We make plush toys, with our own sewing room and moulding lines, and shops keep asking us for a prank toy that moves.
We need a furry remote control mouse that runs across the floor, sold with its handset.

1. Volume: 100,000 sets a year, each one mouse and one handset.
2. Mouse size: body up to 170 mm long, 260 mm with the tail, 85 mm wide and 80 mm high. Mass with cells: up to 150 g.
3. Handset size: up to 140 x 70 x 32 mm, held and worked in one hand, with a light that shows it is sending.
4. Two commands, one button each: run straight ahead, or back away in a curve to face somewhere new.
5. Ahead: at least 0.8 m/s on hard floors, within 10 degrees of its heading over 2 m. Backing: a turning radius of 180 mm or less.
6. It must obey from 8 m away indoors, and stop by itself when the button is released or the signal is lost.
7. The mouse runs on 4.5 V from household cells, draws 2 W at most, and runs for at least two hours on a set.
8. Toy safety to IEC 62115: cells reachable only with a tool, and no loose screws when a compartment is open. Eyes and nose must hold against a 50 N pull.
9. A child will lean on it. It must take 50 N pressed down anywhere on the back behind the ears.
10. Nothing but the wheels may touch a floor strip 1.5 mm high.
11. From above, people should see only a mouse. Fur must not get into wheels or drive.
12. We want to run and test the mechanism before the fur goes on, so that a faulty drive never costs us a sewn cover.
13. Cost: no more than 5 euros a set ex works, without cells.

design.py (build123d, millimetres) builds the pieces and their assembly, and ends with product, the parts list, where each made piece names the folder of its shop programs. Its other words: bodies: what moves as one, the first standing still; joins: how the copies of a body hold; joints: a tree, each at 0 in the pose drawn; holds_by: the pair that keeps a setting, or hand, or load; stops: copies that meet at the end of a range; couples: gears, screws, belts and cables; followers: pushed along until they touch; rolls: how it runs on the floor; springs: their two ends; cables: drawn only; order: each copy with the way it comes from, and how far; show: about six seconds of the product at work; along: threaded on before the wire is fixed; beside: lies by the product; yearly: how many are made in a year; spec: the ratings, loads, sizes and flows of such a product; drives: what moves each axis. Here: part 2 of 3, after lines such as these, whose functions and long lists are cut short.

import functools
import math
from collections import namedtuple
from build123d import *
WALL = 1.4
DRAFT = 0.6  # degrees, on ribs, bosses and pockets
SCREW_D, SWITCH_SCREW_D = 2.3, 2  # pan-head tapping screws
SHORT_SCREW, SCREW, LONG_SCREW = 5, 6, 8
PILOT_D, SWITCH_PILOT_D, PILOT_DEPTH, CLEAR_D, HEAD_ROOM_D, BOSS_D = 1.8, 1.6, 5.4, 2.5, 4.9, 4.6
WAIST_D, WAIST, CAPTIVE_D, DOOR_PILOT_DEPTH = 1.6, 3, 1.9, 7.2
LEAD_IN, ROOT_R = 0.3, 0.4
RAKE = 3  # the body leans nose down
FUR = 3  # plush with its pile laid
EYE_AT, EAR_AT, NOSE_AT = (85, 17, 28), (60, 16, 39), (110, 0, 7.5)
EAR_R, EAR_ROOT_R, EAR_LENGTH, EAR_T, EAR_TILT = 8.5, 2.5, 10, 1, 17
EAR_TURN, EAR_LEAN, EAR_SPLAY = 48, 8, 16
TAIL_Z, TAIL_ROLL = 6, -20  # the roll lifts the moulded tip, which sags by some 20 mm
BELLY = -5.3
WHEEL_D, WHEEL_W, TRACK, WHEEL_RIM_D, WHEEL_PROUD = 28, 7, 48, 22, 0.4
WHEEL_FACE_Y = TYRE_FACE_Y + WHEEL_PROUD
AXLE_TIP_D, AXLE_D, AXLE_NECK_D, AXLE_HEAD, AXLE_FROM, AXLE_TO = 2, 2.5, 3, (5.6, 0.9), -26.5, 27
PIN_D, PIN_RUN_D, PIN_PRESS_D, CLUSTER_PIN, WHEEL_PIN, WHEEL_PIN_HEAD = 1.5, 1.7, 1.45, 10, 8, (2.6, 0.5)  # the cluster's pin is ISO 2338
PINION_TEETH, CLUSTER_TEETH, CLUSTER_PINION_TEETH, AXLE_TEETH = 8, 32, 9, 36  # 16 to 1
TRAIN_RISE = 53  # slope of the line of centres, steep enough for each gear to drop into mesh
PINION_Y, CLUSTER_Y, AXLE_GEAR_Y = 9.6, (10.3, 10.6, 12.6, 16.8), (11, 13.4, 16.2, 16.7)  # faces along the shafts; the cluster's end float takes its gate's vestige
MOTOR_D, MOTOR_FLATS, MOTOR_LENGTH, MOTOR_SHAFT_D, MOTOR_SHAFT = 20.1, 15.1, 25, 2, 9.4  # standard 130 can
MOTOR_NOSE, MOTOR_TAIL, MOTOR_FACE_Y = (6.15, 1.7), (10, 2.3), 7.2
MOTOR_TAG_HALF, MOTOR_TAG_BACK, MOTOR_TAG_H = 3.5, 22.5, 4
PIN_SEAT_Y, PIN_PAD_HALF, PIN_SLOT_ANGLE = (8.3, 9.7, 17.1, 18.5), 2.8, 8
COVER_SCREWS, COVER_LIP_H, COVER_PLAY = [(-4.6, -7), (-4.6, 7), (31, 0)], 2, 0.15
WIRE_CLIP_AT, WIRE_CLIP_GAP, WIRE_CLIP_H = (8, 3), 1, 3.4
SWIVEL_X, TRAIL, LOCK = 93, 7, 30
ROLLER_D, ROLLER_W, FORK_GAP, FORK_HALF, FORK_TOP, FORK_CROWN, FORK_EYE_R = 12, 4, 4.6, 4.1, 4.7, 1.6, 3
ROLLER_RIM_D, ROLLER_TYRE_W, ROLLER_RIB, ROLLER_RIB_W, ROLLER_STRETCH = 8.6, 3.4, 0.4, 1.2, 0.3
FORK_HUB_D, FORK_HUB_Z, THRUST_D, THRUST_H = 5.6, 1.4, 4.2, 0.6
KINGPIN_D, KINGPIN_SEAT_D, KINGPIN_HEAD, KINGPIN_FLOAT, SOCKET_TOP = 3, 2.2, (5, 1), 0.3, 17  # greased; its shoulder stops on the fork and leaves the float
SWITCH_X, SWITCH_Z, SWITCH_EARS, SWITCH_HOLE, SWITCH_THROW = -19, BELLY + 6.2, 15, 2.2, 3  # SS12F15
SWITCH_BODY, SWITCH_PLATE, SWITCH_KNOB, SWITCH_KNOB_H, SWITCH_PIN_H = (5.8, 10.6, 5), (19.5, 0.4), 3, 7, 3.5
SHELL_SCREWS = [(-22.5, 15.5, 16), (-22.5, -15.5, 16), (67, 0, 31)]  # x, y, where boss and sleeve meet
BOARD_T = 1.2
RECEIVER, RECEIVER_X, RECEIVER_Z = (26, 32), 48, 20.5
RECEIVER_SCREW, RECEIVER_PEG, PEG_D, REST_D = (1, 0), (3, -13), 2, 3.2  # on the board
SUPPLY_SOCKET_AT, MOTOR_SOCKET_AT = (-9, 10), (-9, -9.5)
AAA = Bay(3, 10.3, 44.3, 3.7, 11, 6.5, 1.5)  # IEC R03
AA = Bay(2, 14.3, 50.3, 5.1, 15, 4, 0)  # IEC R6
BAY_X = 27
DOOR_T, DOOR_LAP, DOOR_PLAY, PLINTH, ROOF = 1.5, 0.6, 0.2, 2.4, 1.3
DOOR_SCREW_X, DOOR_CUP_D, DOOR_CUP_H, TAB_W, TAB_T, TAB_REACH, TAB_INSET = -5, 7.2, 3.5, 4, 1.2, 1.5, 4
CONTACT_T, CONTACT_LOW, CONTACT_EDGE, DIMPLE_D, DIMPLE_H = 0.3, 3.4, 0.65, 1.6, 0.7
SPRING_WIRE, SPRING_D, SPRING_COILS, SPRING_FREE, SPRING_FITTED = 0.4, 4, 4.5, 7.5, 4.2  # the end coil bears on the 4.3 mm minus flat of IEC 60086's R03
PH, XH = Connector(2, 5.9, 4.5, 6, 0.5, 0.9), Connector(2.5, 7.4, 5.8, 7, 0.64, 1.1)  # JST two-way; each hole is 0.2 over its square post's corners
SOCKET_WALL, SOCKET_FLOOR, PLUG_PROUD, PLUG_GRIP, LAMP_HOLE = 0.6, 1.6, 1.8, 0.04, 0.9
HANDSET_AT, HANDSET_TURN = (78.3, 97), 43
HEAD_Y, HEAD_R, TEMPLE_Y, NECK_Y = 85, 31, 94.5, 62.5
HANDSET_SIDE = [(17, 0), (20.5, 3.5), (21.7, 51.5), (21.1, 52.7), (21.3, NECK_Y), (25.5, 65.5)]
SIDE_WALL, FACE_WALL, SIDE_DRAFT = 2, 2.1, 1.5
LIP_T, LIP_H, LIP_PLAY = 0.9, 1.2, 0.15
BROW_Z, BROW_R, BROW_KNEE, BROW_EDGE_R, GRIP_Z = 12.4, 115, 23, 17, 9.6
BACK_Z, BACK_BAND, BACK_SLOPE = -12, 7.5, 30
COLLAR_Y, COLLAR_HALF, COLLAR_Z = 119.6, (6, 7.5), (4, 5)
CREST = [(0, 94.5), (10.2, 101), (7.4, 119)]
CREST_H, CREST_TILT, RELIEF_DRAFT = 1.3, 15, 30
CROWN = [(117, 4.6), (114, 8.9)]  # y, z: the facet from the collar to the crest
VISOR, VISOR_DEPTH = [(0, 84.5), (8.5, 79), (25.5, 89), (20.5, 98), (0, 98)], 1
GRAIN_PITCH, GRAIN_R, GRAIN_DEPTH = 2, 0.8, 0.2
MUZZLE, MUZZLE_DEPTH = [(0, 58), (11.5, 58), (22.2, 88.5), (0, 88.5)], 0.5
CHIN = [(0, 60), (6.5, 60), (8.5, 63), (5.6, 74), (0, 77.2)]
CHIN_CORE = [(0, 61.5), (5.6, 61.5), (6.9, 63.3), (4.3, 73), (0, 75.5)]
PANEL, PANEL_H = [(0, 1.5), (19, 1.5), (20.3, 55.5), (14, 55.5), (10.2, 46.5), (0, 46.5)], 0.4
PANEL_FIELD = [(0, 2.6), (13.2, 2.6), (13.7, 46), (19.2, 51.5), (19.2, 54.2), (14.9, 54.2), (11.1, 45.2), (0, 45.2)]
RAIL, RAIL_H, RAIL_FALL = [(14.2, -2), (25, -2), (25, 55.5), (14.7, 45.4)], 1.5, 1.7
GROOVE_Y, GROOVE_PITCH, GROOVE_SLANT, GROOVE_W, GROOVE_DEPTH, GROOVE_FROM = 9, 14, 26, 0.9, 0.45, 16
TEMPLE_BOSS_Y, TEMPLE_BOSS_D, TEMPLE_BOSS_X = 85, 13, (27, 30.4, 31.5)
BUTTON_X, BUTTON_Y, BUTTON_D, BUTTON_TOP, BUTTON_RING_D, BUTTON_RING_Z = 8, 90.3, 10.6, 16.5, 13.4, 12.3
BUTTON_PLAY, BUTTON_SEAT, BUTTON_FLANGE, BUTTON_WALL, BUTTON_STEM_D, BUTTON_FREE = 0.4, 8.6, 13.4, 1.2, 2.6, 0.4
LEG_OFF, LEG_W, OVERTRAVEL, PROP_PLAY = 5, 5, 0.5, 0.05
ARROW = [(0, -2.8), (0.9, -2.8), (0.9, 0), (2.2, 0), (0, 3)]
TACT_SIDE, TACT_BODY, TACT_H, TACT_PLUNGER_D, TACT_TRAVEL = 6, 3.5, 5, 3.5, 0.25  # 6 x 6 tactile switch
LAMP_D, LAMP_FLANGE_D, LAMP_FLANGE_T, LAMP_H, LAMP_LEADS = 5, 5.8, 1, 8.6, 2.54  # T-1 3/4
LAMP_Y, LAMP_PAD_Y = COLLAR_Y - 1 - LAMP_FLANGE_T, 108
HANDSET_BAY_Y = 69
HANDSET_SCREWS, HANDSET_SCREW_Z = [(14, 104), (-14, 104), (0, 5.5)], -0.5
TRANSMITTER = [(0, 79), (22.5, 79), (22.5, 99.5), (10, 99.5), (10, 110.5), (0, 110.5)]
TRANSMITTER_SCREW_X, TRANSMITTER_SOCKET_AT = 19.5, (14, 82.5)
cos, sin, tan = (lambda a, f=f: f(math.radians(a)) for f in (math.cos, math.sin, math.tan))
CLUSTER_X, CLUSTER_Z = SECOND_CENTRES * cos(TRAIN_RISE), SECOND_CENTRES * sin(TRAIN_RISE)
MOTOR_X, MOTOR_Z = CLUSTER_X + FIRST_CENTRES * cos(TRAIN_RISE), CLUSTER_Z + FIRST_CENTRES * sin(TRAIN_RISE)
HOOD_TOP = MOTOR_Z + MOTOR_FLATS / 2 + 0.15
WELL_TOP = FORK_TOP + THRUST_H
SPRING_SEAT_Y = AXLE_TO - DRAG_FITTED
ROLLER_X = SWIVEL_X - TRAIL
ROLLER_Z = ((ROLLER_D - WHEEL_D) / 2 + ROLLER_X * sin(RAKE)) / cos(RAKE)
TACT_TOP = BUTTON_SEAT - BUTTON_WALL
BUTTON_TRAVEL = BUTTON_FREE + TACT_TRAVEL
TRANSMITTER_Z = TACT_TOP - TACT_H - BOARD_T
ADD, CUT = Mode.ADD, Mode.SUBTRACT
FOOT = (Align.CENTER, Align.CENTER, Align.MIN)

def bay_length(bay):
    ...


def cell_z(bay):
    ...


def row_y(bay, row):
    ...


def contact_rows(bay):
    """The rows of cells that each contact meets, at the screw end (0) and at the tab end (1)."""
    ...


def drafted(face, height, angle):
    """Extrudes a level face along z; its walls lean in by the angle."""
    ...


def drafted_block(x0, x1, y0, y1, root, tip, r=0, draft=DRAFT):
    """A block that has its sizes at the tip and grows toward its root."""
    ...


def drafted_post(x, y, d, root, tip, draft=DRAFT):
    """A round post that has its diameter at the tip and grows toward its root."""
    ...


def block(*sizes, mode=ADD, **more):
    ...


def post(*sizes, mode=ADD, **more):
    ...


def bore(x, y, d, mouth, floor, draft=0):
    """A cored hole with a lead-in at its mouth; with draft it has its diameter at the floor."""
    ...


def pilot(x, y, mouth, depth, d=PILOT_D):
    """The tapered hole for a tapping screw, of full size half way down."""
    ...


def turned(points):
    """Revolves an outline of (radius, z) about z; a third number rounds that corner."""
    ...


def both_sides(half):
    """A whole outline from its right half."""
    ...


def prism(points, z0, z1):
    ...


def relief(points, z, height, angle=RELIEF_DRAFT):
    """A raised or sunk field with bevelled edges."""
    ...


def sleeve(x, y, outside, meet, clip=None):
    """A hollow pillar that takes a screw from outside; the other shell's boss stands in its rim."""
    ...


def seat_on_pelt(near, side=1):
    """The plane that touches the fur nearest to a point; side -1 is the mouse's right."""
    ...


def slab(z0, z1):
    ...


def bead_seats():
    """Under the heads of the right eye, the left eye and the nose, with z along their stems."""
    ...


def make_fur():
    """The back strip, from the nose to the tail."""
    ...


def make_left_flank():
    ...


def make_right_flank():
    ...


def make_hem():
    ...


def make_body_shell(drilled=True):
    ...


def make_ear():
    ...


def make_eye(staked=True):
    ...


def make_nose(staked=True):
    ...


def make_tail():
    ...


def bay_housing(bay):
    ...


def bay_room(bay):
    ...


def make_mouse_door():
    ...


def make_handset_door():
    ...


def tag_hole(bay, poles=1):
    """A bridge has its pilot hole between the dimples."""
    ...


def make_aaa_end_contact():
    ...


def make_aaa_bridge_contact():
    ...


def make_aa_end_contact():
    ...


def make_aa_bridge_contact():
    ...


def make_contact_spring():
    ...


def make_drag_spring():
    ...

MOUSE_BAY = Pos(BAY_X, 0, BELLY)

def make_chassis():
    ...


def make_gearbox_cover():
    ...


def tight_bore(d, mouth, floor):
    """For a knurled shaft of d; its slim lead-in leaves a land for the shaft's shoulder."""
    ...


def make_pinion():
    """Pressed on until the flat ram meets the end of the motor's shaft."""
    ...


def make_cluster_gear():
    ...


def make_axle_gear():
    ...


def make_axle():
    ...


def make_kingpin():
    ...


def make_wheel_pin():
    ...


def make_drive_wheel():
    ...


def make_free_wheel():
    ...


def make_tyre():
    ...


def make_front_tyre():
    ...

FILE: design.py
def wheel_pin_bore():
    """Through both cheeks of the fork, with a lead-in on the left."""
    r = PIN_PRESS_D / 2
    outline = [(0, -FORK_HALF), (r, -FORK_HALF), (r, WHEEL_PIN / 2 - LEAD_IN), (r + LEAD_IN, FORK_HALF), (0, FORK_HALF)]
    return turned(outline).rotate(Axis.X, -90).moved(Pos(-TRAIL, 0, ROLLER_Z))


def make_front_fork():
    """About the swivel axis. It bears on a small collar, so it turns lightly; under a hard push its crown meets the roof of the well."""
    under, rear, foot = FORK_TOP - FORK_CROWN, -TRAIL - FORK_EYE_R, ROLLER_Z - FORK_EYE_R - 1
    with BuildPart() as fork:
        with BuildSketch(Plane.XZ):
            with BuildLine():
                Polyline((rear, ROLLER_Z), (rear - 0.2, FORK_TOP), (0, FORK_TOP), (-0.2, FORK_HUB_Z), (FORK_EYE_R - TRAIL, ROLLER_Z))
                RadiusArc((FORK_EYE_R - TRAIL, ROLLER_Z), (rear, ROLLER_Z), FORK_EYE_R)
            make_face()
        extrude(amount=FORK_HALF + 1, both=True)
        add(relief(both_sides([(TRAIL + 5, -FORK_HALF), (TRAIL + 5, FORK_HALF)]), FORK_TOP, foot - FORK_TOP, DRAFT), mode=Mode.INTERSECT)
        block(rear - 1, 1, -FORK_GAP / 2, FORK_GAP / 2, foot, under, mode=CUT)
        post(0, 0, FORK_HUB_D, FORK_TOP, FORK_HUB_Z)
        post(0, 0, THRUST_D, FORK_TOP, WELL_TOP, draft=45)
        tight_bore(KINGPIN_SEAT_D, WELL_TOP, FORK_HUB_Z)
        add(wheel_pin_bore(), mode=CUT)
    return fork.part


def make_front_wheel():
    """Its hub is wider than the tyre, which so stays clear of the fork."""
    rim, hub, web = ROLLER_RIM_D / 2, 1.9, WALL / 2
    half = [(0, ROLLER_W / 2), (hub, ROLLER_W / 2), (hub + 0.1, web, 0.3), (rim - 1.1, web, 0.3), (rim - 1, ROLLER_TYRE_W / 2), (rim - 0.2, ROLLER_TYRE_W / 2), (rim, ROLLER_TYRE_W / 2 - LEAD_IN),
            (rim, ROLLER_RIB_W / 2), (rim + ROLLER_RIB, ROLLER_RIB_W / 2)]
    with BuildPart() as wheel:
        add(turned([*half, *((r, -z, *rounded) for r, z, *rounded in reversed(half))]))
        bore(0, 0, PIN_RUN_D, ROLLER_W / 2, -ROLLER_W / 2)
    return wheel.part


def lead_holes(at, connector, along):
    return [(Vector(*at) + Vector(*along) * side * connector.pitch / 2) for side in (-1, 1)]


def make_receiver():
    with BuildPart() as board:
        with BuildSketch():
            RectangleRounded(*RECEIVER, 1.5)
            with Locations(RECEIVER_SCREW):
                Circle(CLEAR_D / 2, mode=CUT)
            with Locations(RECEIVER_PEG):
                Circle(PEG_D / 2 + 0.1, mode=CUT)
            for at, connector in ((SUPPLY_SOCKET_AT, PH), (MOTOR_SOCKET_AT, XH)):
                with Locations(*lead_holes(at, connector, (0, 1))):
                    Circle(connector.hole / 2, mode=CUT)
        extrude(amount=BOARD_T)
    return board.part


# ================================================================ handset
HANDSET_BAY = Pos(0, HANDSET_BAY_Y, BACK_Z) * Rot(0, 0, -90)
BUTTON_PLACES = [(-BUTTON_X, BUTTON_Y), (BUTTON_X, BUTTON_Y)]
TRANSMITTER_SCREWS = [(-TRANSMITTER_SCREW_X, BUTTON_Y), (TRANSMITTER_SCREW_X, BUTTON_Y)]


def handset_outline(inset=0, z=0):
    temple = math.sqrt(HEAD_R**2 - (TEMPLE_Y - HEAD_Y) ** 2)
    side = [*HANDSET_SIDE, (temple, TEMPLE_Y)]
    with BuildSketch(mode=Mode.PRIVATE) as outline:
        with BuildLine():
            Polyline(*[(-x, y) for x, y in reversed(side)], *side)
            ThreePointArc((temple, TEMPLE_Y), (0, HEAD_Y + HEAD_R), (-temple, TEMPLE_Y))
        make_face()
        if inset:
            offset(amount=-inset, kind=Kind.INTERSECTION)
    return outline.sketch.face().moved(Pos(0, 0, z))


def back_body(wall):
    """The rear shell's outside, or its room: a band, then a slope to the flat back."""
    band = BACK_BAND - wall * tan((BACK_SLOPE - SIDE_DRAFT) / 2)
    body = drafted(handset_outline(wall), -band, SIDE_DRAFT)
    return body + drafted(body.faces().sort_by(Axis.Z)[0], BACK_Z + band + wall * WALL / SIDE_WALL, BACK_SLOPE)


def brow_z(r):
    """The face's height at r from the head's centre: a flat dome, then a tighter curve to the rim."""
    if r <= BROW_KNEE:
        return BROW_Z - BROW_R + math.sqrt(BROW_R**2 - r**2)
    share = BROW_EDGE_R / BROW_R
    return brow_z(BROW_KNEE) - share * math.sqrt(BROW_R**2 - BROW_KNEE**2) + math.sqrt(BROW_EDGE_R**2 - (r - BROW_KNEE * (1 - share)) ** 2)


def face_z(x, y):
    return brow_z(math.hypot(x, max(y - HEAD_Y, 0))) if y > NECK_Y else GRIP_Z


@functools.cache
def brow(lift):
    """The head's vaulted face: round above the head's centre, straight below it."""
    edge = HEAD_R + 3.5
    with BuildPart(mode=Mode.PRIVATE) as vault:
        with BuildSketch(Plane.XZ.offset(-HEAD_Y)) as half:
            with BuildLine():
                Polyline((edge, brow_z(edge) + lift), (edge, -3), (0, -3), (0, BROW_Z + lift))
                for r0, r1 in ((0, BROW_KNEE), (BROW_KNEE, edge)):
                    ThreePointArc(*[(r, brow_z(r) + lift) for r in (r0, (r0 + r1) / 2, r1)])
            make_face()
        revolve(axis=Axis((0, HEAD_Y, 0), (0, 0, 1)), revolution_arc=180)
        extrude(half.sketch, HEAD_Y - NECK_Y - max(-lift, 0) * (lift < -VISOR_DEPTH), dir=(0, -1, 0))
        mirror(about=Plane.YZ)
    return vault.part


def across(profile, half):
    """An outline of (y, z), drawn out to both sides."""
    return Solid.extrude(Face(Wire.make_polygon([(-half, y, z) for y, z in profile])), (2 * half, 0, 0))


def muzzle_ramp(lift, half=30):
    """All above the slope that runs from the visor down to the grip."""
    top = MUZZLE[2][1]
    return across([(NECK_Y - 3, GRIP_Z + lift), (NECK_Y, GRIP_Z + lift), (top, BROW_Z - 0.2 + lift), (top, 20), (NECK_Y - 3, 20)], half)


def rail_z(x):
    return GRIP_Z + RAIL_H - RAIL_FALL * max(x - 17, 0) / 4.5


def side_x(y):
    (x0, y0), (x1, y1) = HANDSET_SIDE[1:3]
    return x0 + (x1 - x0) * (y - y0) / (y1 - y0)


def side_grooves(way):
    """V-grooves down the grip's flanks, leaning with the draft."""
    return [Solid.extrude(Face(Wire.make_polygon([(side * (side_x(y) + dx), y + dy, 0) for dx, dy in ((-GROOVE_DEPTH, 0), (GROOVE_DEPTH, -GROOVE_W), (GROOVE_DEPTH, GROOVE_W))])),
                          (-side * 12 * tan(SIDE_DRAFT), 0, way * 12))
            for side in (-1, 1) for y in (GROOVE_Y + k * GROOVE_PITCH for k in range(3))]


def collar(way):
    """One half of the lamp's collar; the front one runs on into the crest."""
    base = HEAD_Y + HEAD_R - 2
    outline = Face(Wire.make_polygon(both_sides([(COLLAR_HALF[1], base), (COLLAR_HALF[0], COLLAR_Y)])))
    shoulder = CROWN if way > 0 else [(base, -COLLAR_Z[1])]
    return drafted(outline, way * 10, 3) & across([(base, 0), (COLLAR_Y, 0), (COLLAR_Y, way * COLLAR_Z[0]), *shoulder], 10)


def lamp_seat():
    """The lamp's flange lies in a groove between the collar's top and the head's wall."""
    base, flange, body = HEAD_Y + HEAD_R - SIDE_WALL - 1, LAMP_FLANGE_D / 2 + 0.15, LAMP_D / 2 + 0.05
    return turned([(0, base), (2.1, base), (2.1, LAMP_Y - 0.1), (flange, LAMP_Y - 0.1), (flange, LAMP_Y + LAMP_FLANGE_T + 0.05), (body, LAMP_Y + LAMP_FLANGE_T + 0.05),
                   (body, COLLAR_Y + 1), (0, COLLAR_Y + 1)]).rotate(Axis.X, -90)


def on_temples(profile):
    """An outline turned about the line through the head's two sides."""
    return [turned(profile).rotate(Axis.Z, 90).rotate(Axis.Y, side * 90).moved(Pos(0, TEMPLE_BOSS_Y)) for side in (-1, 1)]


def temple_bosses(way):
    """Halves of the round bosses on the head's sides, cored from within."""
    (root, shoulder, tip), r = TEMPLE_BOSS_X, TEMPLE_BOSS_D / 2
    bosses = on_temples([(0, root), (r, root), (r - 0.2, shoulder - 0.6), (r - 1, shoulder), (2.5, shoulder + 0.6), (1.5, tip), (0, tip)])
    add([boss & slab(0, way * 10) for boss in bosses])
    add(on_temples([(0, root - 2), (r - 2.3, root - 2), (r - 2.3, shoulder - 1.6), (0, shoulder - 1.6)]), mode=CUT)


def grain_places():
    """The dimples of the visor, in staggered rows beside each button."""
    field = Face(Wire.make_polygon([(x, y, 0) for x, y in both_sides(VISOR)]).offset_2d(-2 * GRAIN_R, kind=Kind.INTERSECTION))
    grid = [(GRAIN_PITCH * (i + j % 2 / 2), BUTTON_Y + j * GRAIN_PITCH * 0.7) for i in range(6, 13) for j in range(-6, 6)]
    right = [p for p in grid if field.is_inside(p) and math.dist(p, (BUTTON_X, BUTTON_Y)) > BUTTON_RING_D / 2 + GRAIN_R + 0.3]
    return right + [(-x, y) for x, y in right]


def make_handset_front():
    high = BROW_Z + 4
    with BuildPart() as face:  # the relief, before the outline trims it
        add(brow(0))
        add(relief(both_sides(VISOR), BROW_Z - 1, -5, 20) - brow(-VISOR_DEPTH), mode=CUT)
        add(prism(both_sides(VISOR), BROW_Z - 1, high) - brow(-VISOR_DEPTH), mode=CUT)
        muzzle = relief(both_sides(MUZZLE), high, GRIP_Z - high - 1, 15)
        add(muzzle - brow(-MUZZLE_DEPTH), mode=CUT)
        add(muzzle & muzzle_ramp(0), mode=CUT)
        block(-30, 30, -1, NECK_Y, -3, GRIP_Z, draft=0)
        add(relief(both_sides(CHIN), GRIP_Z, BROW_Z + 0.2 - GRIP_Z, 15))
        add(relief(both_sides(PANEL), GRIP_Z, PANEL_H))
        add(relief(both_sides(PANEL_FIELD), GRIP_Z + PANEL_H, PANEL_H))
        tip_y = CREST[0][1]
        crest = relief(both_sides([(x, (y - tip_y) / cos(CREST_TILT)) for x, y in CREST]), 0, 4.2).rotate(Axis.X, -CREST_TILT)
        add((crest.moved(Pos(0, tip_y, BROW_Z - 1.5)) & brow(CREST_H)) - across([*CROWN, *((y, high) for y, _ in reversed(CROWN))], 12))
        for side in (-1, 1):
            add(relief([(side * x, y) for x, y in RAIL], GRIP_Z, RAIL_H))
            bevel = [(side * x, RAIL[0][1] - 1, z) for x, z in ((17, rail_z(17)), (31, rail_z(31)), (31, high), (17, high))]
            add(Solid.extrude(Face(Wire.make_polygon(bevel)), (0, NECK_Y - RAIL[0][1] + 1, 0)), mode=CUT)
            for y in (GROOVE_Y + k * GROOVE_PITCH for k in range(3)):
                ends = [(x, y + (x - side_x(y)) * tan(GROOVE_SLANT), rail_z(x) if x > 17 else rail_z(17) + 0.3) for x in (GROOVE_FROM, 23)]
                add(Solid.make_loft([Wire.make_polygon([(side * x, y + dy, z + dz) for dy, dz in ((0, -1.3 * GROOVE_DEPTH), (-GROOVE_W, 0.6), (GROOVE_W, 0.6))]) for x, y, z in ends], ruled=True), mode=CUT)
        for x, y in BUTTON_PLACES:
            post(x, y, BUTTON_RING_D - 0.8, BUTTON_RING_Z - 2.2, BUTTON_RING_Z, draft=12)
    with BuildPart() as room:
        add(brow(-FACE_WALL))
        add(drafted_block(-20, 20, NECK_Y, MUZZLE[2][1], 0, high, draft=0) & muzzle_ramp(-WALL), mode=CUT)
        block(-30, 30, -1, NECK_Y + FACE_WALL, -3, GRIP_Z - WALL, draft=0)
        add(relief(both_sides(CHIN_CORE), GRIP_Z - WALL - 0.5, BROW_Z - GRIP_Z, 15))
        add(drafted(handset_outline(SIDE_WALL), high, SIDE_DRAFT), mode=Mode.INTERSECT)
    with BuildPart() as shell:
        add(drafted(handset_outline(), high, SIDE_DRAFT))
        add(face.part, mode=Mode.INTERSECT)
        add(collar(1))
        add(side_grooves(1), mode=CUT)
        temple_bosses(1)
        add(room.part, mode=CUT)
        extrude(handset_outline(SIDE_WALL - LIP_T - LIP_PLAY), LIP_H + 0.2, mode=CUT)
        add(lamp_seat(), mode=CUT)
        for x, y in BUTTON_PLACES:
            post(x, y, BUTTON_RING_D - 0.2, BROW_Z - FACE_WALL + 0.2, BUTTON_SEAT)
            bore(x, y, BUTTON_D + BUTTON_PLAY - 0.2, BUTTON_SEAT, high, DRAFT)
        key = BUTTON_X - BUTTON_FLANGE / 2 - 0.25  # a rib between the flanges keeps the arrows upright
        block(-key, key, BUTTON_Y - 5, BUTTON_Y + 5, BROW_Z - 1.5, TACT_TOP - 1)
        for x, y, tip in [(*p, HANDSET_SCREW_Z) for p in HANDSET_SCREWS] + [(*p, TRANSMITTER_Z + BOARD_T) for p in TRANSMITTER_SCREWS]:
            add(drafted_post(x, y, BOSS_D, BROW_Z, tip) & (brow(-VISOR_DEPTH - 0.5) if y > NECK_Y else slab(-3, GRIP_Z - 0.5)))
            pilot(x, y, tip, face_z(x, y) - FACE_WALL - 0.3 - tip)
        with Locations(*[(x, y, face_z(x, y) - VISOR_DEPTH + GRAIN_R - GRAIN_DEPTH) for x, y in grain_places()]):
            Sphere(GRAIN_R, mode=CUT)
    return shell.part


def make_handset_back():
    with BuildPart() as shell:
        add(back_body(0))
        add(collar(-1))
        add(side_grooves(-1), mode=CUT)
        extrude(handset_outline(SIDE_WALL - LIP_T), LIP_H)
        temple_bosses(-1)
        add(back_body(SIDE_WALL), mode=CUT)
        extrude(handset_outline(SIDE_WALL), LIP_H, mode=CUT)
        for side in (-1, 1):  # the lip stops short of the bosses and the lamp
            block(side * 24, side * 33, TEMPLE_BOSS_Y - 7.5, TEMPLE_BOSS_Y + 7.5, 0, LIP_H, draft=0, mode=CUT)
        block(-4, 4, HEAD_Y + HEAD_R - 4, COLLAR_Y, 0, LIP_H, draft=0, mode=CUT)
        add(lamp_seat(), mode=CUT)
        with Locations(HANDSET_BAY):
            bay_housing(AA)
            bay_room(AA)
        for x, y in HANDSET_SCREWS:
            sleeve(x, y, BACK_Z + 0.5, HANDSET_SCREW_Z, back_body(0.5) + slab(0, 5))
        for x, y in BUTTON_PLACES:  # crossed ribs carry the board behind each switch and the button's legs
            for half_x, half_y in ((0.5, LEG_OFF + BUTTON_WALL), (LEG_W / 2 + 0.5, 0.5)):
                block(x - half_x, x + half_x, y - half_y, y + half_y, BACK_Z + WALL, TRANSMITTER_Z - PROP_PLAY)
    return shell.part


def make_button():
    """Origin on its seat in the shell."""
    top = BUTTON_TOP - BUTTON_SEAT
    with BuildPart() as button:
        post(0, 0, BUTTON_D - 0.2, 0, top, draft=0.7)
        fillet(button.edges().sort_by(Axis.Z)[-1], 1)
        with BuildSketch():
            RectangleRounded(BUTTON_FLANGE, BUTTON_FLANGE, 3)
        extrude(amount=-BUTTON_WALL)
        post(0, 0, BUTTON_D - 0.2 - 2 * BUTTON_WALL, -BUTTON_WALL, top - WALL, mode=CUT)
        post(0, 0, BUTTON_STEM_D, top - WALL, BUTTON_FREE - BUTTON_WALL)
        for y in (-LEG_OFF, LEG_OFF):
            block(-LEG_W / 2, LEG_W / 2, y - BUTTON_WALL / 2, y + BUTTON_WALL / 2, -BUTTON_WALL, BUTTON_TRAVEL + OVERTRAVEL - TACT_H - BUTTON_WALL)
        add(prism(both_sides(ARROW), top - 0.2, top), mode=CUT)
    return button.part


def lamp_pads():
    return [(side * LAMP_LEADS / 2, LAMP_PAD_Y) for side in (-1, 1)]


def make_transmitter():
    with BuildPart() as board:
        with BuildSketch() as outline:
            Polygon(*[p for p in both_sides(TRANSMITTER) if p[0]], align=None)
            fillet(outline.vertices(), 1.5)
            with Locations(*TRANSMITTER_SCREWS):
                Circle(CLEAR_D / 2, mode=CUT)
            with Locations(*lamp_pads()):
                Circle(LAMP_HOLE / 2, mode=CUT)
            with Locations(*lead_holes(TRANSMITTER_SOCKET_AT, PH, (1, 0))):
                Circle(PH.hole / 2, mode=CUT)
        extrude(amount=BOARD_T)
    return board.part


# ================================================================ bought parts
def make_screw(d, length, waisted=False):
    r, head, height = d / 2, 0.95 * d, 0.83 * d
    neck = [(r, -WAIST), (WAIST_D / 2, -WAIST), (WAIST_D / 2, 0)] if waisted else [(r, 0)]
    with BuildPart() as screw:
        add(turned([(0, -length), (0.1 * d, -length), (r, 0.8 * d - length), *neck, (head, 0), (head, 0.48 * d), (0.64 * d, height), (0, height)]))
        for x, y in ((r, 0.25), (0.25, r)):
            block(-x, x, -y, y, height - 1, height, draft=0, mode=CUT)
    return screw.part


def make_pin(length):
    with BuildPart() as pin:
        Cylinder(PIN_D / 2, length, align=FOOT)
        chamfer(pin.edges().filter_by(GeomType.CIRCLE), 0.15)
    return pin.part


def make_cell(bay):
    r, shoulder = bay.d / 2, bay.length - 1.2
    with BuildPart() as cell:
        add(turned([(0, 0), (r - 0.4, 0), (r, 0.5), (r, shoulder - 0.5), (r - 0.4, shoulder), (bay.button / 2, shoulder), (bay.button / 2, bay.length), (0, bay.length)]))
    return cell.part


def make_motor():
    """Shaft along +z from the front face; the tags stand on the flat toward -y."""
    with BuildPart() as motor:
        with BuildSketch():
            Circle(MOTOR_D / 2)
            Rectangle(MOTOR_D, MOTOR_FLATS, mode=Mode.INTERSECT)
        extrude(amount=-MOTOR_LENGTH)
        post(0, 0, MOTOR_NOSE[0], 0, MOTOR_NOSE[1], draft=0)
        post(0, 0, MOTOR_TAIL[0], -MOTOR_LENGTH, -MOTOR_LENGTH - MOTOR_TAIL[1], draft=0)
        post(0, 0, MOTOR_SHAFT_D + 0.04, MOTOR_NOSE[1], -MOTOR_LENGTH, draft=0, mode=CUT)
        for x in (-MOTOR_TAG_HALF, MOTOR_TAG_HALF):
            block(x - 1, x + 1, -MOTOR_FLATS / 2 - MOTOR_TAG_H, -MOTOR_FLATS / 2, -MOTOR_TAG_BACK, -MOTOR_TAG_BACK - 0.3, draft=0)
    return motor.part

def make_motor_shaft():
    with BuildPart() as shaft:
        post(0, 0, MOTOR_SHAFT_D, 0.1 - MOTOR_LENGTH, MOTOR_SHAFT, draft=0)
    return shaft.part


def make_capacitor():
    """A ceramic disc lying flat; its leads end on the motor's tags at y = 0."""
    with BuildPart() as capacitor:
        with Locations((0, 4.5, 0)):
            Cylinder(2.2, 1.8)
        fillet(capacitor.edges().filter_by(GeomType.CIRCLE), 0.6)
        for side in (-1, 1):
            add(prism([(side * x, y) for x, y in ((MOTOR_TAG_HALF + 0.25, 0), (MOTOR_TAG_HALF + 0.25, 1.6), (1, 3.9), (0.7, 3.5), (MOTOR_TAG_HALF - 0.25, 1.35), (MOTOR_TAG_HALF - 0.25, 0))], -0.25, 0.25))
    return capacitor.part


def make_slide_switch():
    """Mounting plate on z = 0, knob downward."""
    width, length, height = SWITCH_BODY
    with BuildPart() as switch:
        with BuildSketch():
            RectangleRounded(width, SWITCH_PLATE[0], 1)
            with GridLocations(0, SWITCH_EARS, 1, 2):
                Circle(SWITCH_HOLE / 2, mode=CUT)
        extrude(amount=SWITCH_PLATE[1])
        Box(width, length, height, align=FOOT)
        with Locations((0, 0, height)), GridLocations(0, SWITCH_THROW, 1, 3):
            Box(1.6, 0.5, SWITCH_PIN_H, align=FOOT)
        Box(SWITCH_KNOB + 0.1, SWITCH_KNOB + SWITCH_THROW, 1, align=FOOT, mode=CUT)
        with Locations((0, 0, SWITCH_PLATE[1])):
            Box(width - 1, SWITCH_KNOB + SWITCH_THROW + 3, 2.1, align=FOOT, mode=CUT)
    return switch.part


def make_switch_slider():
    with BuildPart() as slider:
        with Locations((0, 0, SWITCH_PLATE[1] + 0.05)):
            Box(SWITCH_BODY[0] - 1.1, SWITCH_KNOB + 3, 2, align=FOOT)
        block(-SWITCH_KNOB / 2, SWITCH_KNOB / 2, -SWITCH_KNOB / 2, SWITCH_KNOB / 2, 1, -SWITCH_KNOB_H, draft=0)
    return slider.part


def make_tact_switch():
    with BuildPart() as switch:
        Box(TACT_SIDE, TACT_SIDE, TACT_BODY, align=FOOT)
        with GridLocations(TACT_SIDE + 1.5, 4.5, 2, 2):
            Box(1.5, 0.7, 0.3, align=FOOT)
        post(0, 0, TACT_PLUNGER_D + 0.1, TACT_BODY, 1.5, draft=0, mode=CUT)
        block(-2.3, 2.3, -2.3, 2.3, TACT_BODY - 0.4, 1.5, draft=0, mode=CUT)
    return switch.part


def make_tact_plunger():
    with BuildPart() as plunger:
        post(0, 0, TACT_PLUNGER_D, 1.5 + TACT_TRAVEL, TACT_H, draft=0)
        block(-2.27, 2.27, -2.27, 2.27, 1.5 + TACT_TRAVEL, TACT_BODY - 0.4, draft=0)
    return plunger.part


def make_lamp():
    """Flange on z = 0; the leads are bent to -y, into the board."""
    drop = LAMP_Y - LAMP_PAD_Y
    with BuildPart() as lamp:
        Cylinder(LAMP_D / 2, LAMP_H, align=FOOT)
        fillet(lamp.edges().sort_by(Axis.Z)[-1], LAMP_D / 2 - 0.3)
        Cylinder(LAMP_FLANGE_D / 2, LAMP_FLANGE_T, align=FOOT)
        for x, _ in lamp_pads():
            block(x - 0.25, x + 0.25, -0.25, 0.25, 0, -drop, draft=0)
            block(x - 0.25, x + 0.25, -TRANSMITTER_Z - BOARD_T - 1, 0.25, 0.25 - drop, -0.25 - drop, draft=0)
    return lamp.part


def plug_body(connector, grip=0):
    """The plug's section, with the key that fits the socket's slot."""
    x, y = (connector.width + grip) / 2 - SOCKET_WALL, connector.depth / 2 - SOCKET_WALL
    return [(-x, -y), (x, -y), (x, y), (0.8, y), (0.8, connector.depth / 2), (-0.8, connector.depth / 2), (-0.8, y), (-x, y)]


def make_socket(connector):
    with BuildPart() as socket:
        Box(connector.width, connector.depth, connector.height, align=FOOT)
        add(prism(plug_body(connector), SOCKET_FLOOR, connector.height), mode=CUT)
        for lead in lead_holes((0, 0), connector, (1, 0)):
            block(lead.X - connector.post / 2, lead.X + connector.post / 2, -connector.post / 2, connector.post / 2, 0, -BOARD_T - 1.5, draft=0)
    return socket.part


def make_plug(connector):
    with BuildPart() as plug:
        add(prism(plug_body(connector, PLUG_GRIP), SOCKET_FLOOR, connector.height + 1))
        with Locations((0, 0, connector.height + 0.8)):
            Box(connector.width, connector.depth - 2 * SOCKET_WALL, PLUG_PROUD - 0.8, align=FOOT)
    return plug.part


# ================================================================ places
MOUSE = Pos(0, 0, WHEEL_D / 2) * Rot(0, RAKE, 0)
HANDSET = Pos(*HANDSET_AT) * Rot(0, 0, HANDSET_TURN) * Rot(90, 0, 0)
BAYS = {AAA: MOUSE * MOUSE_BAY, AA: HANDSET * HANDSET_BAY}
FLIP = Rot(180, 0, 0)
ON_RECEIVER = MOUSE * Pos(RECEIVER_X, 0, RECEIVER_Z + BOARD_T)
SUPPLY_SOCKET = ON_RECEIVER * Pos(*SUPPLY_SOCKET_AT) * Rot(0, 0, 90)
MOTOR_SOCKET = ON_RECEIVER * Pos(*MOTOR_SOCKET_AT) * Rot(0, 0, 90)
TRANSMITTER_SOCKET = HANDSET * Pos(*TRANSMITTER_SOCKET_AT, TRANSMITTER_Z) * FLIP
PINION_PHASE = 180 - TRAIN_RISE + 180 / PINION_TEETH


def on_shaft(x, y, z, spin=0):
    """A piece's z along the mouse's +y."""
    return MOUSE * Pos(x, y, z) * Rot(-90, 0, 0) * Rot(0, 0, spin)


def ear_place(side):
    """The pinched root reaches through the seam to the fur's backing."""
    root = seat_on_pelt(EAR_AT, side).offset(EAR_ROOT_R - FUR).origin
    return MOUSE * Pos(root) * Rot(-side * EAR_SPLAY, 0, 0) * Rot(0, 0, side * EAR_TURN) * Rot(0, -90 - EAR_LEAN, 0)


def bay_end(bay, end, row, inset=0):
    """On an end wall of a bay, at the axis of a row: z into the bay, y toward its ceiling."""
    way = 1 - 2 * end
    return BAYS[bay] * Plane((end * bay_length(bay) + way * inset, row_y(bay, row), cell_z(bay)), (0, way, 0), (way, 0, 0)).location


def contact_places(bay, poles):
    return [bay_end(bay, end, sum(rows) / poles) for end, rows in contact_rows(bay) if len(rows) == poles]


def minus_places(bay, inset):
    """The last row has its plus pole at the screw end, and the rows alternate."""
    return [bay_end(bay, (bay.cells - row) % 2, row, inset) for row in range(bay.cells)]


if __name__ == "__main__":
    short_screw, screw, long_screw = make_screw(SWITCH_SCREW_D, SHORT_SCREW), make_screw(SCREW_D, SCREW), make_screw(SCREW_D, LONG_SCREW)
    door_screw = make_screw(SCREW_D, LONG_SCREW, waisted=True)
    ear, eye, tyre, spring = make_ear(), make_eye(), make_tyre(), make_contact_spring()
    aaa_end, aaa_bridge, aa_end, aaa_cell, aa_cell = make_aaa_end_contact(), make_aaa_bridge_contact(), make_aa_end_contact(), make_cell(AAA), make_cell(AA)
    button, tact_switch, tact_plunger, supply_socket, supply_plug = make_button(), make_tact_switch(), make_tact_plunger(), make_socket(PH), make_plug(PH)
    eye_seats, nose_seat = bead_seats()[:2], bead_seats()[2]
    right_wheel, left_wheel = on_shaft(0, -WHEEL_FACE_Y, 0), on_shaft(0, WHEEL_FACE_Y, 0) * FLIP
    assembly = Compound(children=[
        MOUSE * make_chassis(),  # Chassis-1
        MOUSE * make_body_shell(),  # Body shell-1
        MOUSE * make_fur(),  # Fur cover-1
        MOUSE * make_left_flank(),  # Left fur flank-1
        MOUSE * make_right_flank(),  # Right fur flank-1
        MOUSE * make_hem(),  # Hem-1
        *[ear_place(side) * ear for side in (-1, 1)],  # Ear
        *[MOUSE * seat.location * eye for seat in eye_seats],  # Eye
        MOUSE * nose_seat.location * make_nose(),  # Nose-1
        MOUSE * Pos(0, 0, TAIL_Z) * Rot(TAIL_ROLL, 0, 0) * make_tail(),  # Tail-1
        MOUSE * make_gearbox_cover(),  # Gearbox cover-1
        on_shaft(MOTOR_X, MOTOR_FACE_Y, MOTOR_Z) * make_motor(),  # Motor-1
        on_shaft(MOTOR_X, MOTOR_FACE_Y, MOTOR_Z) * make_motor_shaft(),  # Motor shaft-1
        MOUSE * Pos(MOTOR_X, MOTOR_FACE_Y - MOTOR_TAG_BACK, HOOD_TOP + WALL + 1.2) * make_capacitor(),  # Motor capacitor-1
        on_shaft(MOTOR_X, PINION_Y, MOTOR_Z, PINION_PHASE) * make_pinion(),  # Pinion-1
        on_shaft(CLUSTER_X, CLUSTER_Y[0], CLUSTER_Z, -TRAIN_RISE) * make_cluster_gear(),  # Cluster gear-1
        on_shaft(CLUSTER_X, (PIN_SEAT_Y[0] + PIN_SEAT_Y[3] - CLUSTER_PIN) / 2, CLUSTER_Z) * make_pin(CLUSTER_PIN),  # Cluster pin-1
        on_shaft(0, AXLE_GEAR_Y[0], 0, -TRAIN_RISE) * make_axle_gear(),  # Axle gear-1
        on_shaft(0, AXLE_FROM, 0) * make_axle(),  # Axle-1
        right_wheel * make_drive_wheel(),  # Drive wheel-1
        left_wheel * make_free_wheel(),  # Free wheel-1
        *[place * Pos(0, 0, WHEEL_PROUD) * tyre for place in (right_wheel, left_wheel)],  # Tyre
        on_shaft(0, SPRING_SEAT_Y, 0) * make_drag_spring(),  # Drag spring-1
        MOUSE * Pos(SWIVEL_X) * make_front_fork(),  # Front fork-1
        MOUSE * Pos(SWIVEL_X, 0, FORK_HUB_Z) * make_kingpin(),  # Kingpin-1
        on_shaft(ROLLER_X, 0, ROLLER_Z) * make_front_wheel(),  # Front wheel-1
        on_shaft(ROLLER_X, -ROLLER_TYRE_W / 2, ROLLER_Z) * make_front_tyre(),  # Front tyre-1
        on_shaft(ROLLER_X, -WHEEL_PIN / 2, ROLLER_Z) * make_wheel_pin(),  # Wheel pin-1
        MOUSE * Pos(SWITCH_X, 0, SWITCH_Z) * make_slide_switch(),  # Power switch-1
        MOUSE * Pos(SWITCH_X, SWITCH_THROW / 2, SWITCH_Z) * make_switch_slider(),  # Switch slider-1
        MOUSE * Pos(RECEIVER_X, 0, RECEIVER_Z) * make_receiver(),  # Receiver board-1
        *[place * supply_socket for place in (SUPPLY_SOCKET, TRANSMITTER_SOCKET)],  # Supply socket
        *[place * supply_plug for place in (SUPPLY_SOCKET, TRANSMITTER_SOCKET)],  # Supply plug
        MOTOR_SOCKET * make_socket(XH),  # Motor socket-1
        MOTOR_SOCKET * make_plug(XH),  # Motor plug-1
        *[place * aaa_end for place in contact_places(AAA, 1)],  # AAA end contact
        *[place * aaa_bridge for place in contact_places(AAA, 2)],  # AAA bridge contact
        *[place * aa_end for place in contact_places(AA, 1)],  # AA end contact
        contact_places(AA, 2)[0] * make_aa_bridge_contact(),  # AA bridge contact-1
        *[place * spring for bay in (AAA, AA) for place in minus_places(bay, CONTACT_T)],  # Contact spring
        *[place * aaa_cell for place in minus_places(AAA, CONTACT_T + SPRING_FITTED)],  # AAA cell
        *[place * aa_cell for place in minus_places(AA, CONTACT_T + SPRING_FITTED)],  # AA cell
        BAYS[AAA] * make_mouse_door(),  # Mouse door-1
        BAYS[AA] * make_handset_door(),  # Handset door-1
        HANDSET * make_handset_front(),  # Handset front-1
        HANDSET * make_handset_back(),  # Handset back-1
        *[HANDSET * Pos(x, y, BUTTON_SEAT) * Rot(0, 0, 180 * (x < 0)) * button for x, y in BUTTON_PLACES],  # Button
        HANDSET * Pos(0, 0, TRANSMITTER_Z) * make_transmitter(),  # Transmitter board-1
        *[HANDSET * Pos(x, y, TRANSMITTER_Z + BOARD_T) * tact_switch for x, y in BUTTON_PLACES],  # Tactile switch
        *[HANDSET * Pos(x, y, TRANSMITTER_Z + BOARD_T) * tact_plunger for x, y in BUTTON_PLACES],  # Switch plunger
        HANDSET * Pos(0, LAMP_Y) * Rot(-90, 0, 0) * make_lamp(),  # Lamp-1
        *[MOUSE * Pos(SWITCH_X, side * SWITCH_EARS / 2, SWITCH_Z + SWITCH_PLATE[1]) * short_screw for side in (-1, 1)],  # Switch screw
        *[MOUSE * Pos(x, y, MOTOR_Z + WALL) * screw for x, y in COVER_SCREWS],  # Cover screw
        ON_RECEIVER * Pos(*RECEIVER_SCREW) * screw,  # Board screw-1
        *[HANDSET * Pos(x, y, TRANSMITTER_Z) * FLIP * screw for x, y in TRANSMITTER_SCREWS],  # Board screw
        *[BAYS[bay] * Pos(DOOR_SCREW_X, 0, DOOR_CUP_H - WALL) * FLIP * door_screw for bay in (AAA, AA)],  # Door screw
        *[MOUSE * Pos(x, y, meet - WALL) * FLIP * long_screw for x, y, meet in SHELL_SCREWS],  # Shell screw
        *[HANDSET * Pos(x, y, HANDSET_SCREW_Z - WALL) * FLIP * long_screw for x, y in HANDSET_SCREWS],  # Shell screw
    ])


def point(place, *xyz):
    return list((place * Pos(*xyz)).position)


def way(place, *xyz):
    return list((place * Pos(*xyz)).position - place.position)


def wire(colour, place, *route):
    """28 AWG stranded wire through (point, direction) pairs."""
    return {"d": 0.9, "finish": f"{colour} plastic", "through": [["frame", point(place, *at), way(place, *to)] for at, to in route]}


def copies(name, *numbers):
    return [f"{name}-{n}" for n in numbers]


def put(names, toward, travel=40):
    return {"put": [names] if isinstance(names, str) else names, "from": toward, "travel": travel}


def hang_door(name, bay):
    """The door's tabs go under the floor's edge, then it swings shut."""
    place, swing = BAYS[bay], 8
    return {"put": [name], "turn": {"at": point(place, bay_length(bay) + PLINTH, 0, 1.2), "axis": way(place, 0, -1, 0), "angle": swing},
            "path": [way(place, -1.9 * cos(swing), 0, -1.9 * sin(swing)), way(place, 0, 0, -25)]}


def made(folder, material, finish, **more):
    return {"folder": folder, "material": material, "finish": finish, **more}


def bought(name, material, finish, grams):
    return {"bought": name, "material": material, "finish": finish, "grams": grams}


UP, DOWN, LEFT, RIGHT = way(MOUSE, 0, 0, 1), way(MOUSE, 0, 0, -1), [0, 1, 0], [0, -1, 0]
FACE, BACK = way(HANDSET, 0, 0, 1), way(HANDSET, 0, 0, -1)
BLACK, NICKEL = "#1e1e20 plastic", "nickel"
MOTOR_NAME, SLIDE_NAME, TACT_NAME = "130-size brushed DC motor 4.5 V 2 W, knurled shaft", "slide switch SS12F15 1P2T 50 V 0.5 A", "tactile switch 6 x 6 x 5, 3 N, 12 V 50 mA"
PLUS_TAG = (BAY_X + CONTACT_T, AAA.pitch + AAA.tag_off, BELLY + cell_z(AAA) + tag_hole(AAA)[1])
MINUS_TAG = (BAY_X + bay_length(AAA) - CONTACT_T, -PLUS_TAG[1], PLUS_TAG[2])
HANDSET_TAG_Y, HANDSET_TAG_Z = HANDSET_BAY_Y - CONTACT_T, BACK_Z + cell_z(AA) + tag_hole(AA)[1]
FUR_PANELS = ["Fur cover-1", "Left fur flank-1", "Right fur flank-1"]
SWITCH_PIN_Z = SWITCH_Z + SWITCH_BODY[2] + SWITCH_PIN_H
MOTOR_TAG_Y, MOTOR_TAG_Z = MOTOR_FACE_Y - MOTOR_TAG_BACK, MOTOR_Z + MOTOR_FLATS / 2 + MOTOR_TAG_H

HANDSET_COPIES = ["Handset front-1", "Handset back-1", "Handset door-1", "Transmitter board-1", "Lamp-1", "Supply socket-2", "Supply plug-2", "AA bridge contact-1", "Door screw-2",
                  *(copy for name in ("Button", "Tactile switch", "Switch plunger", "AA end contact", "AA cell") for copy in copies(name, 1, 2)),
                  *copies("Contact spring", 4, 5), *copies("Board screw", 2, 3), *copies("Shell screw", 4, 5, 6)]
KEYS = [(1, "back", BUTTON_PLACES[0]), (2, "ahead", BUTTON_PLACES[1])]


def plug_entry(at, connector, side):
    return RECEIVER_X + at[0], at[1] + side * connector.pitch / 2, RECEIVER_Z + BOARD_T + connector.height + PLUG_PROUD


def in_clip(layer):
    return *WIRE_CLIP_AT, HOOD_TOP + WALL + 1 + 1.2 * layer


def handset_entry(side):
    return TRANSMITTER_SOCKET_AT[0] + side * PH.pitch / 2, TRANSMITTER_SOCKET_AT[1], TRANSMITTER_Z - PH.height - PLUG_PROUD


product = {
    "name": "Remote control plush mouse with handset",
    "yearly": 100000,
    "pieces": {
        "Chassis": made("chassis", "ABS", BLACK),
        "Body shell": made("body_shell", "ABS", BLACK),
        "Fur cover": made("fur_cover", "fabric", "#9c8e82 fabric"),
        "Left fur flank": made("left_flank", "fabric", "#9c8e82 fabric"),
        "Right fur flank": made("right_flank", "fabric", "#9c8e82 fabric"),
        "Hem": made("hem", "fabric", "#8a7e74 fabric"),
        "Ear": made("ear", "felt", "#747680 felt"),
        "Eye": made("eye", "ABS", "black plastic", set=True),
        "Nose": made("nose", "ABS", "black plastic", set=True),
        "Tail": made("tail", "TPE", "black rubber"),
        "Gearbox cover": made("gearbox_cover", "ABS", BLACK),
        "Pinion": made("pinion", "acetal (POM)", "white plastic"),
        "Cluster gear": made("cluster_gear", "PA6", "white plastic"),
        "Axle gear": made("axle_gear", "acetal (POM)", "white plastic"),
        "Axle": made("axle", "cold-heading steel C10C", NICKEL),
        "Drive wheel": made("drive_wheel", "acetal (POM)", BLACK),
        "Free wheel": made("free_wheel", "acetal (POM)", BLACK),
        "Tyre": made("tyre", "TPE", "black rubber"),
        "Drag spring": made("drag_spring", "spring steel", NICKEL),
        "Front fork": made("front_fork", "acetal (POM)", BLACK),
        "Kingpin": made("kingpin", "cold-heading steel C10C", NICKEL),
        "Wheel pin": made("wheel_pin", "cold-heading steel C10C", NICKEL),
        "Front wheel": made("front_wheel", "PA6", BLACK),
        "Front tyre": made("front_tyre", "TPE", "black rubber"),
        "Mouse door": made("mouse_door", "ABS", BLACK),
        "Receiver board": made("receiver_board", "FR4", "#1f6b35 plastic"),
        "AAA end contact": made("aaa_end_contact", "steel DC01", NICKEL),
        "AAA bridge contact": made("aaa_bridge_contact", "steel DC01", NICKEL),
        "AA end contact": made("aa_end_contact", "steel DC01", NICKEL),
        "AA bridge contact": made("aa_bridge_contact", "steel DC01", NICKEL),
        "Contact spring": made("contact_spring", "spring steel", NICKEL),
        "Handset front": made("handset_front", "ABS", "#2a2a2c plastic"),
        "Handset back": made("handset_back", "ABS", "#2a2a2c plastic"),
        "Handset door": made("handset_door", "ABS", "#2a2a2c plastic"),
        "Button": made("button", "ABS", "#e8202a plastic"),
        "Transmitter board": made("transmitter_board", "FR4", "#1f6b35 plastic"),
        "Motor": bought(MOTOR_NAME, "steel DC01", "zinc steel", 15.2),
        "Motor shaft": bought(MOTOR_NAME, "steel C45", "steel", 0.8),
        "Motor capacitor": bought("ceramic disc capacitor 100 nF 50 V", "ceramic", "#c8822d plastic", 0.1),
        "Power switch": bought(SLIDE_NAME, "steel DC01", "zinc steel", 0.8),
        "Switch slider": bought(SLIDE_NAME, "acetal (POM)", "black plastic", 0.2),
        "Tactile switch": bought(TACT_NAME, "PA6", "black plastic", 0.2),
        "Switch plunger": bought(TACT_NAME, "PA6", "black plastic", 0.05),
        "Lamp": bought("red LED lamp, 5 mm, 2 V 20 mA, formed leads", "resin", "#e01e28 plastic", 0.3),
        "Supply socket": bought("JST PH two-way socket B2B-PH-K, 2 A", "PA6", "white plastic", 0.1),
        "Supply plug": bought("JST PH two-way plug PHR-2, 2 A", "PA6", "white plastic", 0.1),
        "Motor socket": bought("JST XH two-way socket B2B-XH-A, 3 A", "PA6", "white plastic", 0.2),
        "Motor plug": bought("JST XH two-way plug XHP-2, 3 A", "PA6", "white plastic", 0.2),
        "Cluster pin": {"bought": f"ISO2338 {PIN_D}x{CLUSTER_PIN}"},
        "AAA cell": {"bought": "CELL AAA"},
        "AA cell": {"bought": "CELL AA"},
        "Switch screw": {"bought": f"TAPPING {SWITCH_SCREW_D}x{SHORT_SCREW}"},
        **{name: {"bought": f"TAPPING {SCREW_D}x{SCREW}"} for name in ("Cover screw", "Board screw")},
        "Door screw": {**bought(f"captive pan-head tapping screw {SCREW_D} x {LONG_SCREW}, waisted to {WAIST_D}", "cold-heading steel C10C", "zinc steel", 0.35),
                       "threads": [{"male": True, "d": SCREW_D, "pitch": -1, "from": [0, 0, -WAIST], "to": [0, 0, -LONG_SCREW]}]},
        "Shell screw": {"bought": f"TAPPING {SCREW_D}x{LONG_SCREW}"},
    },
    "bodies": {
        "frame": ["Chassis-1"],
        "axle": ["Axle-1", "Axle gear-1", "Drive wheel-1", "Tyre-1", "Drag spring-1"],
        "free wheel": ["Free wheel-1", "Tyre-2"],
        "cluster": ["Cluster gear-1"],
        "rotor": ["Motor shaft-1", "Pinion-1"],
        "fork": ["Front fork-1", "Kingpin-1", "Wheel pin-1"],
        "front wheel": ["Front wheel-1", "Front tyre-1"],
        "slider": ["Switch slider-1"],
        **{f"{key} button": [f"Button-{n}"] for n, key, _ in KEYS},
        **{f"{key} switch": [f"Switch plunger-{n}"] for n, key, _ in KEYS},
    },
    "joins": [
        # The cover is sewn inside out and turned before it meets the shell
        *[[flank, "Fur cover-1", "sew"] for flank in FUR_PANELS[1:]], *[["Hem-1", panel, "sew"] for panel in FUR_PANELS],
        *[[ear, panel, "sew"] for ear, flank in (("Ear-1", "Right fur flank-1"), ("Ear-2", "Left fur flank-1")) for panel in (flank, "Fur cover-1")],
        *[[name, "Body shell-1", "glue"] for name in (*FUR_PANELS, "Hem-1")],
        *[[name, "Body shell-1", "stake"] for name in ("Eye-1", "Eye-2", "Nose-1")],
        ["Pinion-1", "Motor shaft-1", "press"], ["Wheel pin-1", "Front fork-1", "press"], ["Kingpin-1", "Front fork-1", "press"],
        *[[name, "Axle-1", "press"] for name in ("Axle gear-1", "Drive wheel-1")],
        ["Tyre-1", "Drive wheel-1", "press"], ["Tyre-2", "Free wheel-1", "press"], ["Front tyre-1", "Front wheel-1", "press"],  # stretched over the rim's rib
        ["Motor capacitor-1", "Motor-1", "solder"],
        *[[name, "Chassis-1", "press"] for name in (*copies("AAA end contact", 1, 2), *copies("AAA bridge contact", 1, 2))],
        *[[name, "Handset back-1", "press"] for name in (*copies("AA end contact", 1, 2), "AA bridge contact-1")],
        *[[f"Contact spring-{n}", plate, "solder"] for n, plate in enumerate(("AAA end contact-2", "AAA bridge contact-1", "AAA bridge contact-2", "AA end contact-2", "AA bridge contact-1"), 1)],
        *[[name, "Receiver board-1", "solder"] for name in ("Supply socket-1", "Motor socket-1")],
        *[[name, "Transmitter board-1", "solder"] for name in ("Supply socket-2", "Lamp-1", *copies("Tactile switch", 1, 2))],
        ["Supply plug-1", "Supply socket-1", "press"], ["Supply plug-2", "Supply socket-2", "press"], ["Motor plug-1", "Motor socket-1", "press"],
    ],
    "joints": [
        {"name": "rear axle", "type": "hinge", "on": "frame", "moves": "axle", "at": point(MOUSE, 0, 0, 0), "axis": LEFT},
        {"name": "free wheel", "type": "hinge", "on": "frame", "moves": "free wheel", "at": point(MOUSE, 0, TRACK / 2, 0), "axis": LEFT},
        {"name": "cluster", "type": "hinge", "on": "frame", "moves": "cluster", "at": point(MOUSE, CLUSTER_X, CLUSTER_Y[2], CLUSTER_Z), "axis": LEFT},
        {"name": "motor", "type": "hinge", "on": "frame", "moves": "rotor", "at": point(MOUSE, MOTOR_X, 0, MOTOR_Z), "axis": LEFT},
        {"name": "swivel", "type": "hinge", "on": "frame", "moves": "fork", "at": point(MOUSE, SWIVEL_X, 0, WELL_TOP), "axis": DOWN, "range": [0, LOCK], "holds_by": "load"},
        {"name": "front wheel", "type": "hinge", "on": "fork", "moves": "front wheel", "at": point(MOUSE, ROLLER_X, 0, ROLLER_Z), "axis": LEFT},
        {"name": "power", "type": "slide", "on": "frame", "moves": "slider", "at": point(MOUSE, SWITCH_X, 0, SWITCH_Z), "axis": RIGHT, "range": [0, SWITCH_THROW],
         "holds_by": ["Power switch-1", "Switch slider-1"]},
        *[{"name": f"{key} button", "type": "slide", "on": "frame", "moves": f"{key} button", "at": point(HANDSET, *at, BUTTON_SEAT), "axis": BACK, "range": [0, BUTTON_TRAVEL],
           "holds_by": "hand"} for n, key, at in KEYS],  # the switch's dome returns the button, which then floats in its free play
        *[{"name": f"{key} switch", "type": "slide", "on": "frame", "moves": f"{key} switch", "at": point(HANDSET, *at, TACT_TOP), "axis": BACK, "range": [0, TACT_TRAVEL],
           "holds_by": [f"Tactile switch-{n}", f"Switch plunger-{n}"]} for n, key, at in KEYS],
    ],
    "stops": [
        *[{"joint": "swivel", "at": at, "between": ["Front fork-1", "Chassis-1"]} for at in (0, LOCK)],
        *[{"joint": "power", "at": at, "between": ["Switch slider-1", "Power switch-1"]} for at in (0, SWITCH_THROW)],
        *[{"joint": f"{key} button", "at": 0, "between": [f"Button-{n}", "Handset front-1"]} for n, key, _ in KEYS],
        *[{"joint": f"{key} switch", "at": at, "between": [f"Switch plunger-{n}", f"Tactile switch-{n}"]} for n, key, _ in KEYS for at in (0, TACT_TRAVEL)],
    ],
    "followers": [{"joint": f"{key} switch", "between": [f"Switch plunger-{n}", f"Button-{n}"], "toward": -1} for n, key, _ in KEYS],
    "couples": [
        {"follows": "cluster", "drive": "rear axle", "ratio": -AXLE_TEETH / CLUSTER_PINION_TEETH, "between": ["Cluster gear-1", "Axle gear-1"]},
        {"follows": "motor", "drive": "cluster", "ratio": -CLUSTER_TEETH / PINION_TEETH, "between": ["Pinion-1", "Cluster gear-1"]},
    ],
    "springs": [{"copy": "Drag spring-1", "from": ["axle", point(MOUSE, 0, AXLE_TO, 0)], "to": ["free wheel", point(MOUSE, 0, SPRING_SEAT_Y, 0)]}],
    # The bridge holds the motor to 0.35 A, at which it gives 0.8 mN m, from rest up to 7,500 rpm; 16 to 1 at 80% makes 10 mN m.
    # The tyre slips at 5 mN m and the spring takes 2.4 at most, so a mouse against a wall spins its wheel. Ahead it runs at 660 rpm, about 1 m/s.
    # Back, the decoder pulses the bridge at 45%: 0.35 m/s, and 0.1 g in the turn, where the mouse would tip at 0.6 g.
    "drives": [{"joint": "rear axle", "by": ["Motor-1", "Motor shaft-1"], "rated": 0.010, "peak": 0.010, "speed": 4000, "brake": False}],
    "rolls": {"along": [1, 0, 0], "wheels": [["rear axle", "Tyre-1"], ["free wheel", "Tyre-2"], ["front wheel", "Front tyre-1"]], "driven_by": "rear axle"},
    "beside": HANDSET_COPIES,
    # Mouse, 4.5 V from three AAA cells, 0.17 A running and 0.37 A at most: plus tag, power switch (0.5 A), supply plug, polarity guard Q1, fuse F1, bridge U3, motor plug, motor.
    # U3, a DRV8847, chops at 0.15 V across R1, 0.43 ohm, so starting, reversing or jammed the motor draws 0.35 A from the cells at most.
    # A jammed motor so takes 0.5 W and warms by 20 K. U3 has its own dead time, and brakes if both inputs are high. F1 guards against a short.
    # Mouse, 3.3 V 20 mA from regulator U1: radio U2, which drives the bridge's two inputs and lets the motor coast when the signal ends or both keys are down.
    # The power switch cuts both rails. There is no brake, encoder, sensor or fan.
    # Handset, 3 V 25 mA from two AA cells: end tags, supply plug, polarity guard Q1, fuse F1, radio U1, which reads both tactile switches and lights the lamp.
    "cables": [
        wire("red", MOUSE, (PLUS_TAG, (1, 0, 0)), ((31.5, 12.5, 16.5), (0, 0, 1)), ((24, 8, 28.5), (-1, -0.4, 0)), (in_clip(0), (-1, 0, 0)), ((-4, SWITCH_THROW, 26), (-1, 0, -0.2)),
             ((SWITCH_X, SWITCH_THROW, 15), (0, 0, -1)), ((SWITCH_X, SWITCH_THROW, SWITCH_PIN_Z), (0, 0, -1))),
        wire("red", MOUSE, ((SWITCH_X, 0, SWITCH_PIN_Z), (0, 0, 1)), ((SWITCH_X + 1, 0, 19), (0.3, 0, 1)), ((-4, 2, 28), (1, 0.1, 0.1)), (in_clip(1), (1, 0, 0)), ((34, 8.5, 35), (1, 0.1, 0)),
             (plug_entry(SUPPLY_SOCKET_AT, PH, -1), (0, 0, -1))),
        wire("black", MOUSE, (MINUS_TAG, (-1, 0, 0)), ((70, -11, 17.5), (-0.2, 0.1, 1)), ((62, -7, 30), (-1, 0.3, 0.6)), ((44, 9, 35.5), (-1, 0.6, 0)),
             (plug_entry(SUPPLY_SOCKET_AT, PH, 1), (0, 0, -1))),
        wire("yellow", MOUSE, (plug_entry(MOTOR_SOCKET_AT, XH, -1), (0, 0, 1)), ((34, -11.5, 35.5), (-1, -0.2, 0)), ((21, -14.5, 34), (-1, -0.2, -0.2)),
             ((MOTOR_X + MOTOR_TAG_HALF, MOTOR_TAG_Y, MOTOR_TAG_Z), (0, 0, -1))),
        wire("blue", MOUSE, (plug_entry(MOTOR_SOCKET_AT, XH, 1), (0, 0, 1)), ((34, -9, 36.5), (-1, -0.2, 0)), ((15, -13.5, 35.5), (-1, -0.3, -0.2)),
             ((MOTOR_X - MOTOR_TAG_HALF, MOTOR_TAG_Y, MOTOR_TAG_Z), (0, 0, -1))),
        wire("red", HANDSET, ((AA.pitch / 2, HANDSET_TAG_Y, HANDSET_TAG_Z), (0, 1, 0)), ((12, 73.5, 1), (0.2, 0.1, -1)), ((14.5, 77, -9.6), (0.1, 1, -0.2)), (handset_entry(1), (0, 0.3, 1))),
        wire("black", HANDSET, ((-AA.pitch / 2, HANDSET_TAG_Y, HANDSET_TAG_Z), (0.3, 1, 0)), ((2, 74, 4), (1, 0, -0.3)), ((9, 74.5, -3), (0.3, 0.1, -1)), ((12.3, 78, -9.6), (0.3, 1, -0.2)),
             (handset_entry(-1), (0, 0.3, 1))),
    ],
    "order": [
        put("Chassis-1", UP),
        {"group": "minus contact", "steps": [put("AAA end contact-2", UP), put("Contact spring-1", way(MOUSE, -1, 0, 0))]},
        {"group": "rear bridge", "steps": [put("AAA bridge contact-1", UP), put("Contact spring-2", way(MOUSE, 1, 0, 0))]},
        {"group": "front bridge", "steps": [put("AAA bridge contact-2", UP), put("Contact spring-3", way(MOUSE, -1, 0, 0))]},
        put("AAA end contact-1", DOWN), put("@minus contact", DOWN), put("@rear bridge", DOWN), put("@front bridge", DOWN),
        put(["Power switch-1", "Switch slider-1"], UP), put(copies("Switch screw", 1, 2), UP),
        {"group": "left wheel", "steps": [put("Free wheel-1", UP), put("Tyre-2", LEFT)]},
        {"group": "right wheel", "steps": [put("Drive wheel-1", UP), put("Tyre-1", RIGHT)]},
        {"group": "rear axle", "steps": [put("Axle-1", UP), put("Drag spring-1", RIGHT, 60), put("@left wheel", RIGHT, 60)]},
